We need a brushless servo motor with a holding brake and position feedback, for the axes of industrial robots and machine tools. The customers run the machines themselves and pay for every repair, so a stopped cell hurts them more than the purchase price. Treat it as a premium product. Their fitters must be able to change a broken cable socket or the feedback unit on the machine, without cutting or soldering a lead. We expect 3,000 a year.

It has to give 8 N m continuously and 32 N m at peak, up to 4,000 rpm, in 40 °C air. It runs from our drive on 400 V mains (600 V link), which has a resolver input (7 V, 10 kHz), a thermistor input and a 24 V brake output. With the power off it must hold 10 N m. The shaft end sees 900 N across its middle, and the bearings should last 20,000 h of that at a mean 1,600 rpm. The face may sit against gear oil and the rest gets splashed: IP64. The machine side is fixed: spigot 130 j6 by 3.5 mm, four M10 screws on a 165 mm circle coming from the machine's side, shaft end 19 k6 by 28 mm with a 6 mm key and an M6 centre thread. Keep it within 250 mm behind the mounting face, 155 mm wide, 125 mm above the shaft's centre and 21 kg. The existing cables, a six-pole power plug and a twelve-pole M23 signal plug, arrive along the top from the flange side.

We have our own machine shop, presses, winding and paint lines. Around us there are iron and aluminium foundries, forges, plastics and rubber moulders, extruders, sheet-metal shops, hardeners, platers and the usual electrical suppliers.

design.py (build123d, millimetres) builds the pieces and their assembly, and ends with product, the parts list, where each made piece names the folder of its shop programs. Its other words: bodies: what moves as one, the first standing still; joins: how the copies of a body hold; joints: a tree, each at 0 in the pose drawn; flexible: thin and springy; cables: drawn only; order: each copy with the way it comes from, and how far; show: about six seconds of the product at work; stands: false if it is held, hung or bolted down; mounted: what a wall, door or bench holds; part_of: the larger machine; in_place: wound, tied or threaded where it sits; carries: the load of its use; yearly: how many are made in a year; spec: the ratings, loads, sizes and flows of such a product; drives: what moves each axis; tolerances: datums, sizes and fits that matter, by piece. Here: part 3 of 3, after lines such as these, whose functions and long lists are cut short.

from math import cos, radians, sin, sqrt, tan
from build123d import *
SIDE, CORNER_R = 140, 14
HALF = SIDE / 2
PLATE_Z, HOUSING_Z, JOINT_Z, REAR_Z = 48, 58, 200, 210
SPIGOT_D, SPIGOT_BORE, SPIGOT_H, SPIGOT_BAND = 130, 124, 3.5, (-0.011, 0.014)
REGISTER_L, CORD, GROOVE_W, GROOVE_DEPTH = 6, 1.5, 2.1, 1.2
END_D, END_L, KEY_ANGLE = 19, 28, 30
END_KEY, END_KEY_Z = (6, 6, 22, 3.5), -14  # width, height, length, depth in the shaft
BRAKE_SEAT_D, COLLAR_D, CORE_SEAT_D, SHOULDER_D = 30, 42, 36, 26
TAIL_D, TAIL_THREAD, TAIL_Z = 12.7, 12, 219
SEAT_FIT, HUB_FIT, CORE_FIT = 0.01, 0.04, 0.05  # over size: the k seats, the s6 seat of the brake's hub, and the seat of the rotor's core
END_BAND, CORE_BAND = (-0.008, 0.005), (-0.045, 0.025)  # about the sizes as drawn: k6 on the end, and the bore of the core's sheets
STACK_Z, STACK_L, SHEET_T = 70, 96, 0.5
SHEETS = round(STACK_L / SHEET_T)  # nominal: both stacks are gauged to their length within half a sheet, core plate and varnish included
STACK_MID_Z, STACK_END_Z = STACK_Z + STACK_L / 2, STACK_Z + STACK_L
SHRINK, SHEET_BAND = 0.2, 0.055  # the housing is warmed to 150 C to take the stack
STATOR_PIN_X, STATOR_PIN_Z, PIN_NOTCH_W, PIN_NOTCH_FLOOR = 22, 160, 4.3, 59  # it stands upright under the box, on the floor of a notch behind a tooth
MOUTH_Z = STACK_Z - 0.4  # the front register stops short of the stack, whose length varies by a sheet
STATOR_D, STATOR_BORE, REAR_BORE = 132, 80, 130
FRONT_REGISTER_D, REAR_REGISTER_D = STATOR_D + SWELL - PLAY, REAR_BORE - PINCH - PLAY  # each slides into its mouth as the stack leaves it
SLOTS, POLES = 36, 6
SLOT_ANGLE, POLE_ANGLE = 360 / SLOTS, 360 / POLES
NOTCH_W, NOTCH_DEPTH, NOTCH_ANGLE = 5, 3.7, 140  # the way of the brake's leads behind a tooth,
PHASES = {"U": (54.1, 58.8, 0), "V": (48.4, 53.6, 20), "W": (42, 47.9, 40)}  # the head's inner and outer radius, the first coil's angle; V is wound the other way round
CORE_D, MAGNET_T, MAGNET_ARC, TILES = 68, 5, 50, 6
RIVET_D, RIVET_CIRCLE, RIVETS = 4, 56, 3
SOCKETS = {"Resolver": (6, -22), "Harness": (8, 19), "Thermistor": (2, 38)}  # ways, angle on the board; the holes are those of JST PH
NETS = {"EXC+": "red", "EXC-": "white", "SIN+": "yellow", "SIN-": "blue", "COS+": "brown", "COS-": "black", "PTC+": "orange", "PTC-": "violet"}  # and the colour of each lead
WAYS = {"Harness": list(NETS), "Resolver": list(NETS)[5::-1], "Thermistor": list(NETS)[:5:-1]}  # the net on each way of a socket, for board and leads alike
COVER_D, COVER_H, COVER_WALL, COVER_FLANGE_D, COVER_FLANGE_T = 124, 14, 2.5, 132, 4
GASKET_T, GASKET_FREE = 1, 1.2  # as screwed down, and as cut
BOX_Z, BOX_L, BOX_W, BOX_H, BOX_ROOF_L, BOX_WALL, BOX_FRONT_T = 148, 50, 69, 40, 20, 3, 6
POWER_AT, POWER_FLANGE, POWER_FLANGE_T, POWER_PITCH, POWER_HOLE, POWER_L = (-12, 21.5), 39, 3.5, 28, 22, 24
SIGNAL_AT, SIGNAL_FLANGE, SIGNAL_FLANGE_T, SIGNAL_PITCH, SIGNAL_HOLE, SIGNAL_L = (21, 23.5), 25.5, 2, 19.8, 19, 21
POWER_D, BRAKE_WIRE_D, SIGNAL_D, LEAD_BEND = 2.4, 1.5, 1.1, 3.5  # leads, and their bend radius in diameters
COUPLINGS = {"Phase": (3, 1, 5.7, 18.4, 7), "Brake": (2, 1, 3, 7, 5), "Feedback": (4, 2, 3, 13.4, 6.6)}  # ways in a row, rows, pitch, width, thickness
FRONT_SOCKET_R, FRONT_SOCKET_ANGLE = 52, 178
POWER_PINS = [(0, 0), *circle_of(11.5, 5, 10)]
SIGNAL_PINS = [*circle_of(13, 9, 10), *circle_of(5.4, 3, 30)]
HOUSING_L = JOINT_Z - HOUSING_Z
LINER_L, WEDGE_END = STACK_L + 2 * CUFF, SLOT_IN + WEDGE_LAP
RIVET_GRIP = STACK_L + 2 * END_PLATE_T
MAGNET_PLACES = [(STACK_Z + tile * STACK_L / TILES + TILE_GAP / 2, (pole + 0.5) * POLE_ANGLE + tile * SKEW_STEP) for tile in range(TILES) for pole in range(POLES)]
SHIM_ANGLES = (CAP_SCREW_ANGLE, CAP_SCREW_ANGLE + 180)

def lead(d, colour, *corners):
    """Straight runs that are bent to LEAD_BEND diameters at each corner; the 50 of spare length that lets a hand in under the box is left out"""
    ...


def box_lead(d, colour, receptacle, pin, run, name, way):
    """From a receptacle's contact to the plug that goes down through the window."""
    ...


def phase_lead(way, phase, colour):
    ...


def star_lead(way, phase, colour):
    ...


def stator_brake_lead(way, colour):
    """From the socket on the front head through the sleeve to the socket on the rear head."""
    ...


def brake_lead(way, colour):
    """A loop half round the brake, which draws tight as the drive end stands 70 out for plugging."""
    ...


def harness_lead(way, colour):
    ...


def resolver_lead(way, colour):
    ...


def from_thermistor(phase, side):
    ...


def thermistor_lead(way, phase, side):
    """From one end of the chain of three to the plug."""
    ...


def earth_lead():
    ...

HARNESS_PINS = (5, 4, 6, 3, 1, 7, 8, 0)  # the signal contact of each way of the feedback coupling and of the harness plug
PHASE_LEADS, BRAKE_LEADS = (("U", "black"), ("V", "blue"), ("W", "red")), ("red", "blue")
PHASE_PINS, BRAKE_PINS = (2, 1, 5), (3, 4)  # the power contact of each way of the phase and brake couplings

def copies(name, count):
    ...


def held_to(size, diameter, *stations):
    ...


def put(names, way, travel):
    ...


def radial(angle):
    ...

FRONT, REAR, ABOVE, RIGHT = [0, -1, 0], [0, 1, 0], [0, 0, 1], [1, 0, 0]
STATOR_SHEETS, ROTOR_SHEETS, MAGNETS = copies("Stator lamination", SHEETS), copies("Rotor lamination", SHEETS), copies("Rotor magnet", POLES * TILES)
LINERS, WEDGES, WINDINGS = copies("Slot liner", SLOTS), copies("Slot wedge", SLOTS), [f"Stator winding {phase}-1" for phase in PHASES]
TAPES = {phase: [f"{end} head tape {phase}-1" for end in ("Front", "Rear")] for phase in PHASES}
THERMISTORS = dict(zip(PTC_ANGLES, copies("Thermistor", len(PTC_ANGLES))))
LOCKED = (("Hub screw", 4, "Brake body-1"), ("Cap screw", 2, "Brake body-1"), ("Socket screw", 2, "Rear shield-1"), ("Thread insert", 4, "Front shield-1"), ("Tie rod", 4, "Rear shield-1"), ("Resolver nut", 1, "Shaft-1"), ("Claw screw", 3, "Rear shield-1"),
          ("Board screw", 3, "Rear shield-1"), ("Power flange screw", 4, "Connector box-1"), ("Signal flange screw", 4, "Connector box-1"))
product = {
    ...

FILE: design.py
    "joins": [  # where varnish or epoxy bonds a piece to many laminations, liners or magnets, one of them is named
        *[[sheet, "Housing-1", "press"] for sheet in STATOR_SHEETS],
        *[[a, b, "glue"] for a, b in zip(STATOR_SHEETS, STATOR_SHEETS[1:])],  # bonding varnish, put on in stacking and baked under pressure
        *[[liner, STATOR_SHEETS[0], "glue"] for liner in LINERS], *[[wedge, liner, "glue"] for wedge, liner in zip(WEDGES, LINERS)],  # impregnating varnish
        *[[winding, LINERS[round(PHASES[phase][2] / SLOT_ANGLE)], "glue"] for phase, winding in zip(PHASES, WINDINGS)],
        *[[piece, winding, "glue"] for phase, winding in zip(PHASES, WINDINGS) for piece in (*TAPES[phase], THERMISTORS[phase])],
        *[[piece, f"{tape}-1", "glue"] for piece, tape in (("Star point splice-1", "Rear head tape V"), ("Phase socket-1", "Rear head tape U"), ("Brake socket-2", "Rear head tape U"),
                                                           ("Brake socket-1", "Front head tape V"), ("Brake lead sleeve-1", "Front head tape U"))],  # laced on, then set in the heads' resin
        *[[sheet, "Shaft-1", "press"] for sheet in ROTOR_SHEETS],
        *[[magnet, ROTOR_SHEETS[k // POLES * SHEETS // TILES], "glue"] for k, magnet in enumerate(MAGNETS)],
        ["Bandage-1", MAGNETS[0], "glue"], *[[ring, "Bandage-1", "glue"] for ring in copies("Bandage ring", 2)],
        *[[piece, "Shaft-1", "press"] for piece in ("Shaft key-1", "Brake key-1", "Core key-1", "Brake armature-1", "Seal sleeve-1", "Front bearing inner ring-1", "Rear bearing inner ring-1")],
        ["Brake circlip-1", "Shaft-1", "snap"], ["Bearing circlip-1", "Shaft-1", "snap"],
        ["Shaft seal-1", "Front shield-1", "press"], ["Dowel-3", "Bearing cap-1", "press"],
        *[[piece, "Housing-1", "press"] for piece in ["Stator pin-1", *copies("Dowel", 2), *copies("Drive rivet", 2)]],
        ["Lead bushing-1", "Rear shield-1", "glue"],
        *[[f"{name} socket-1", "Connection board-1", "solder"] for name in SOCKETS],
        *[[f"{name} plug-1", f"{name} socket-1", "press"] for name in (*SOCKETS, *COUPLINGS)], ["Brake plug-2", "Brake socket-2", "press"],  # a friction latch
        *[[screw, host, "glue"] for name, count, host in LOCKED for screw in copies(name, count)],  # removable locking compound in the thread
        *[[nut, rod, "glue"] for nut, rod in zip(copies("Tie rod nut", 4), copies("Tie rod", 4))],
        ["Warning label-1", "Housing-1", "glue"], ["Round label-1", "Front shield-1", "glue"],
    ],
    # Supplies, all from the drive in its cabinet, which has the fuses and whose stop circuit cuts the inverter and the brake's current:
    #   phases U V W   inverter on a 600 V link, 6.2 A lasting, 25 A peak   power contacts 3, 2 and 6, 1.5 mm2, phase coupling, the windings' starts; their ends meet in the splice
    #   earth          power contact 1, 1.5 mm2, to the ring terminal on the housing's bare spot face; toothed washers bond box and cover to it
    #   brake          24 V, 0.83 A from the drive's brake output           power contacts 4 and 5, 0.5 mm2, rear brake coupling, sleeve in the stator, front brake coupling
    #   resolver       7 V, 10 kHz, 50 mA; sine and cosine return           six signal contacts, feedback coupling, harness plug, board, resolver plug
    #   thermistors    2.5 V, 1 mA from the drive's PTC input               two signal contacts, feedback coupling, harness plug, board, thermistor plug, three beads in series
    "cables": [
        *[box_lead(POWER_D, colour, POWER_AT, POWER_PINS[PHASE_PINS[way]], 12, "Phase", way) for way, (_, colour) in enumerate(PHASE_LEADS)], earth_lead(),
        *[route(way, *phase) for route in (phase_lead, star_lead) for way, phase in enumerate(PHASE_LEADS)],
        *[box_lead(BRAKE_WIRE_D, colour, POWER_AT, POWER_PINS[BRAKE_PINS[way]], 8, "Brake", way) for way, colour in enumerate(BRAKE_LEADS)],
        *[route(way, colour) for route in (stator_brake_lead, brake_lead) for way, colour in enumerate(BRAKE_LEADS)],
        *[box_lead(SIGNAL_D, NETS[net], SIGNAL_AT, SIGNAL_PINS[HARNESS_PINS[way]], 8, "Feedback", way) for way, net in enumerate(WAYS["Harness"])],
        *[harness_lead(way, NETS[net]) for way, net in enumerate(WAYS["Harness"])],
        *[resolver_lead(way, NETS[net]) for way, net in enumerate(WAYS["Resolver"])],
        thermistor_lead(0, "U", 1), thermistor_lead(1, "V", -1),
        *[lead(SIGNAL_D, "yellow", *from_thermistor(a, 1), *reversed(from_thermistor(b, -1))) for a, b in ("VW", "WU")],
    ],
    "order": [
        {"put": ["Housing-1"]},
        {"group": "stator", "steps": [
            {"put": STATOR_SHEETS[:1]}, *[put(sheet, REAR, 5) for sheet in STATOR_SHEETS[1:]],
            put(LINERS, REAR, LINER_L + 5), put(WEDGES, FRONT, LINER_L + 5),  # the inserter pushes each wedge in together with its coil
            *[step for phase, winding in zip(PHASES, WINDINGS) for step in (
                {"put": [winding], "in_place": "wound"}, put(THERMISTORS[phase], REAR, 15), {"put": TAPES[phase], "in_place": "wound"})],
            put(["Star point splice-1", "Phase socket-1", "Brake socket-2"], REAR, 15), put("Brake socket-1", FRONT, 15), put("Brake lead sleeve-1", radial(NOTCH_ANGLE), 15)]},
        put("@stator", FRONT, HOUSING_L),  # on a mandrel that takes a slot's mouth and the pin's hole, and so brings the notch under that hole
        put("Stator pin-1", ABOVE, 15), put("Dowel-1", FRONT, 15), put("Dowel-2", REAR, 15),
        put("Brake plug-1", radial(FRONT_SOCKET_ANGLE + 90), 12),  # while the drive end stands 70 out on its guide
        {"group": "drive end", "steps": [
            {"put": ["Shaft-1"]}, put("Core key-1", radial(KEY_ANGLE), 15),
            {"group": "core", "steps": [
                {"put": ["Rotor end plate-1"]}, *[put(sheet, REAR, 5) for sheet in ROTOR_SHEETS], put("Rotor end plate-2", REAR, 10),
                put(copies("Core rivet", RIVETS), REAR, RIVET_GRIP + 10)]},
            put("@core", REAR, TAIL_Z - STACK_Z + 15),
            *[put(magnet, radial(KEY_ANGLE + angle), 15) for magnet, (_, angle) in zip(MAGNETS, MAGNET_PLACES)],  # north and south in turn, placed by a jig
            {"put": ["Bandage-1"], "in_place": "wound"},
            put("Bandage ring-1", FRONT, 110), put("Bandage ring-2", REAR, 60),  # the rotor is then balanced by spot-drilling its end plates, which are drawn plain
            put("Brake key-1", radial(KEY_ANGLE), 30), put(["Brake body-1", "Brake armature-1"], FRONT, 100), put("Brake circlip-1", FRONT, 80),
            {"group": "cap", "steps": [{"put": ["Bearing cap-1"]}, put("Dowel-3", FRONT, 15)]},
            put("@cap", FRONT, 70), put(["Front bearing inner ring-1", "Front bearing outer ring-1"], FRONT, 65), put("Seal sleeve-1", FRONT, 50),
            # with 24 V on the brake and the cap against the bearing, a feeler reads the gap at the open rim, at both ends of the bearing's play; the shims set the mean, and are changed without drawing the bearing
            *[put(shim, radial(angle), 45) for shim, angle in zip(copies("Brake shim", 2), SHIM_ANGLES)], put(copies("Cap screw", 2), FRONT, 30),
            put(["Rear bearing inner ring-1", "Rear bearing outer ring-1"], REAR, 55), put("Bearing circlip-1", REAR, 40),
            {"group": "flange", "steps": [
                {"put": ["Front shield-1"]}, put(copies("Thread insert", 4), FRONT, 20), put("Shaft seal-1", REAR, 70), put("Front O-ring-1", REAR, 15)]},
            put("@flange", FRONT, 100), put(copies("Hub screw seal", 4), FRONT, 20), put(copies("Hub screw", 4), FRONT, 50)]},  # the shut brake holds the dowel in line with the shaft's keyway
        put("@drive end", FRONT, 170),
        {"group": "rear end", "steps": [
            {"put": ["Rear shield-1"]}, put("Rear O-ring-1", FRONT, 35), put("Lead bushing-1", REAR, 25),
            put("Feedback socket-1", FRONT, 30), put(copies("Socket screw", 2), FRONT, 30),  # its harness goes through the bushing on the bench, plug first and endwise
            put("Wave spring-1", FRONT, 25), put(copies("Tie rod", 4), FRONT, 20)]},
        put("@rear end", REAR, 185),  # the thermistors' plug goes straight through the bushing as it comes on
        {"put": copies("Tie rod nut", 4)[:2], "path": [[0, -12, 0], [0, 0, 25]]}, {"put": copies("Tie rod nut", 4)[2:], "path": [[0, -12, 0], [0, 0, -25]]},
        put(["Resolver stator-1", "Resolver rotor-1"], REAR, 35), put("Resolver nut-1", REAR, 15),
        put(copies("Resolver claw", 3), REAR, 25), put(copies("Claw screw", 3), REAR, 30),
        {"group": "board", "steps": [{"put": ["Connection board-1"]}, put([f"{name} socket-1" for name in SOCKETS], REAR, 10)]},
        put("@board", REAR, 25), put(copies("Board screw", 3), REAR, 25), put([f"{name} plug-1" for name in SOCKETS], REAR, 20),
        put("Box gasket-1", ABOVE, 15), put(copies("Box contact washer", 4), ABOVE, 15),
        {"group": "box", "steps": [
            {"put": ["Connector box-1"]}, put(["Power gasket-1", "Signal gasket-1"], FRONT, 10),
            put(["Power receptacle-1", *copies("Power contact", len(POWER_PINS))], FRONT, 20), put(copies("Power screw seal", 4), FRONT, 35), put(copies("Power flange screw", 4), FRONT, 40),
            put(["Signal receptacle-1", "Signal insulator-1", *copies("Signal contact", len(SIGNAL_PINS))], FRONT, 20), put(copies("Signal screw seal", 4), FRONT, 35), put(copies("Signal flange screw", 4), FRONT, 40)]},
        # the box comes wired, and is held beside its seat while its earth lead is screwed on and its three plugs are pushed home
        put("Earth terminal-1", ABOVE, 15), put("Earth lock washer-1", ABOVE, 15), put("Earth screw-1", ABOVE, 25), put(["Phase plug-1", "Brake plug-2", "Feedback plug-1"], ABOVE, 25),
        put("@box", ABOVE, 25), put(copies("Box lock washer", 4), ABOVE, 45), put(copies("Box screw", 4), ABOVE, 60),
        {"group": "cover", "steps": [{"put": ["Resolver cover-1"]}, put("Cover O-ring-1", FRONT, 10)]},
        put("@cover", REAR, 15), put(copies("Cover lock washer", 4), REAR, 15), put(copies("Cover screw", 4), REAR, 25),
        put("Shaft key-1", radial(KEY_ANGLE), 15), put("Rating plate-1", RIGHT, 10), put(copies("Drive rivet", 2), RIGHT, 15), put(["Warning label-1", "Round label-1"], ABOVE, 10),
    ],
    "tolerances": {  # the fits of both stacks, the registers that centre the rotor, and the spigot and shaft end that the machine takes
        "Stator lamination": {"features": held_to([-SHEET_BAND, SHEET_BAND], STATOR_D + SHRINK, SHEET_T / 2)},
        "Housing": {"features": held_to("JS6", STATOR_D, STACK_MID_Z - HOUSING_Z) + [{"at": [STATOR_PIN_X, HALF - 2, STATOR_PIN_Z - HOUSING_Z], "size": "H12"}]},
        "Rotor lamination": {"features": held_to(list(CORE_BAND), CORE_SEAT_D, SHEET_T / 2)},
        "Front shield": {"features": held_to("h6", FRONT_REGISTER_D, HOUSING_Z + 1, MOUTH_Z - 1.5) + held_to(list(SPIGOT_BAND), SPIGOT_D, -SPIGOT_H / 2)},
        "Rear shield": {"features": held_to("h6", REAR_REGISTER_D, -1, 1.5 - REGISTER_L)},
        "Shaft": {"features": held_to(list(END_BAND), END_D + SEAT_FIT, END_KEY_Z)},
    },
    "show": [{"move": {"shaft": 90}, "seconds": 0.8}, {"move": {"shaft": -180}, "seconds": 1.2}, {"move": {"shaft": 900}, "seconds": 2.5, "steady": True}, {"move": {"shaft": 0}, "seconds": 2}],
    "stands": False, "mounted": ["Front shield-1"],  # bolted to its machine by the flange
    "carries": [{"on": ["Shaft-1"], "newtons": 900}],  # the front bearing bears this for 20,000 h at an axis's mean speed of 1,600 rpm
    "spec": {
        "grams": 18800, "size": [SIDE, END_L + REAR_Z + COVER_H, SIDE + GASKET_T + BOX_H], "volts": 400, "watts": 3350, "ip": 64,
        "mates": [["Front shield-1", "PCD 165"]],
        "loads": [{"on": "Shaft-1", "newtons": 900, "way": [0, 0, -1], "at": [0, END_KEY_Z, HALF]}, {"joint": "shaft", "newton_metres": 32}],
    },
}
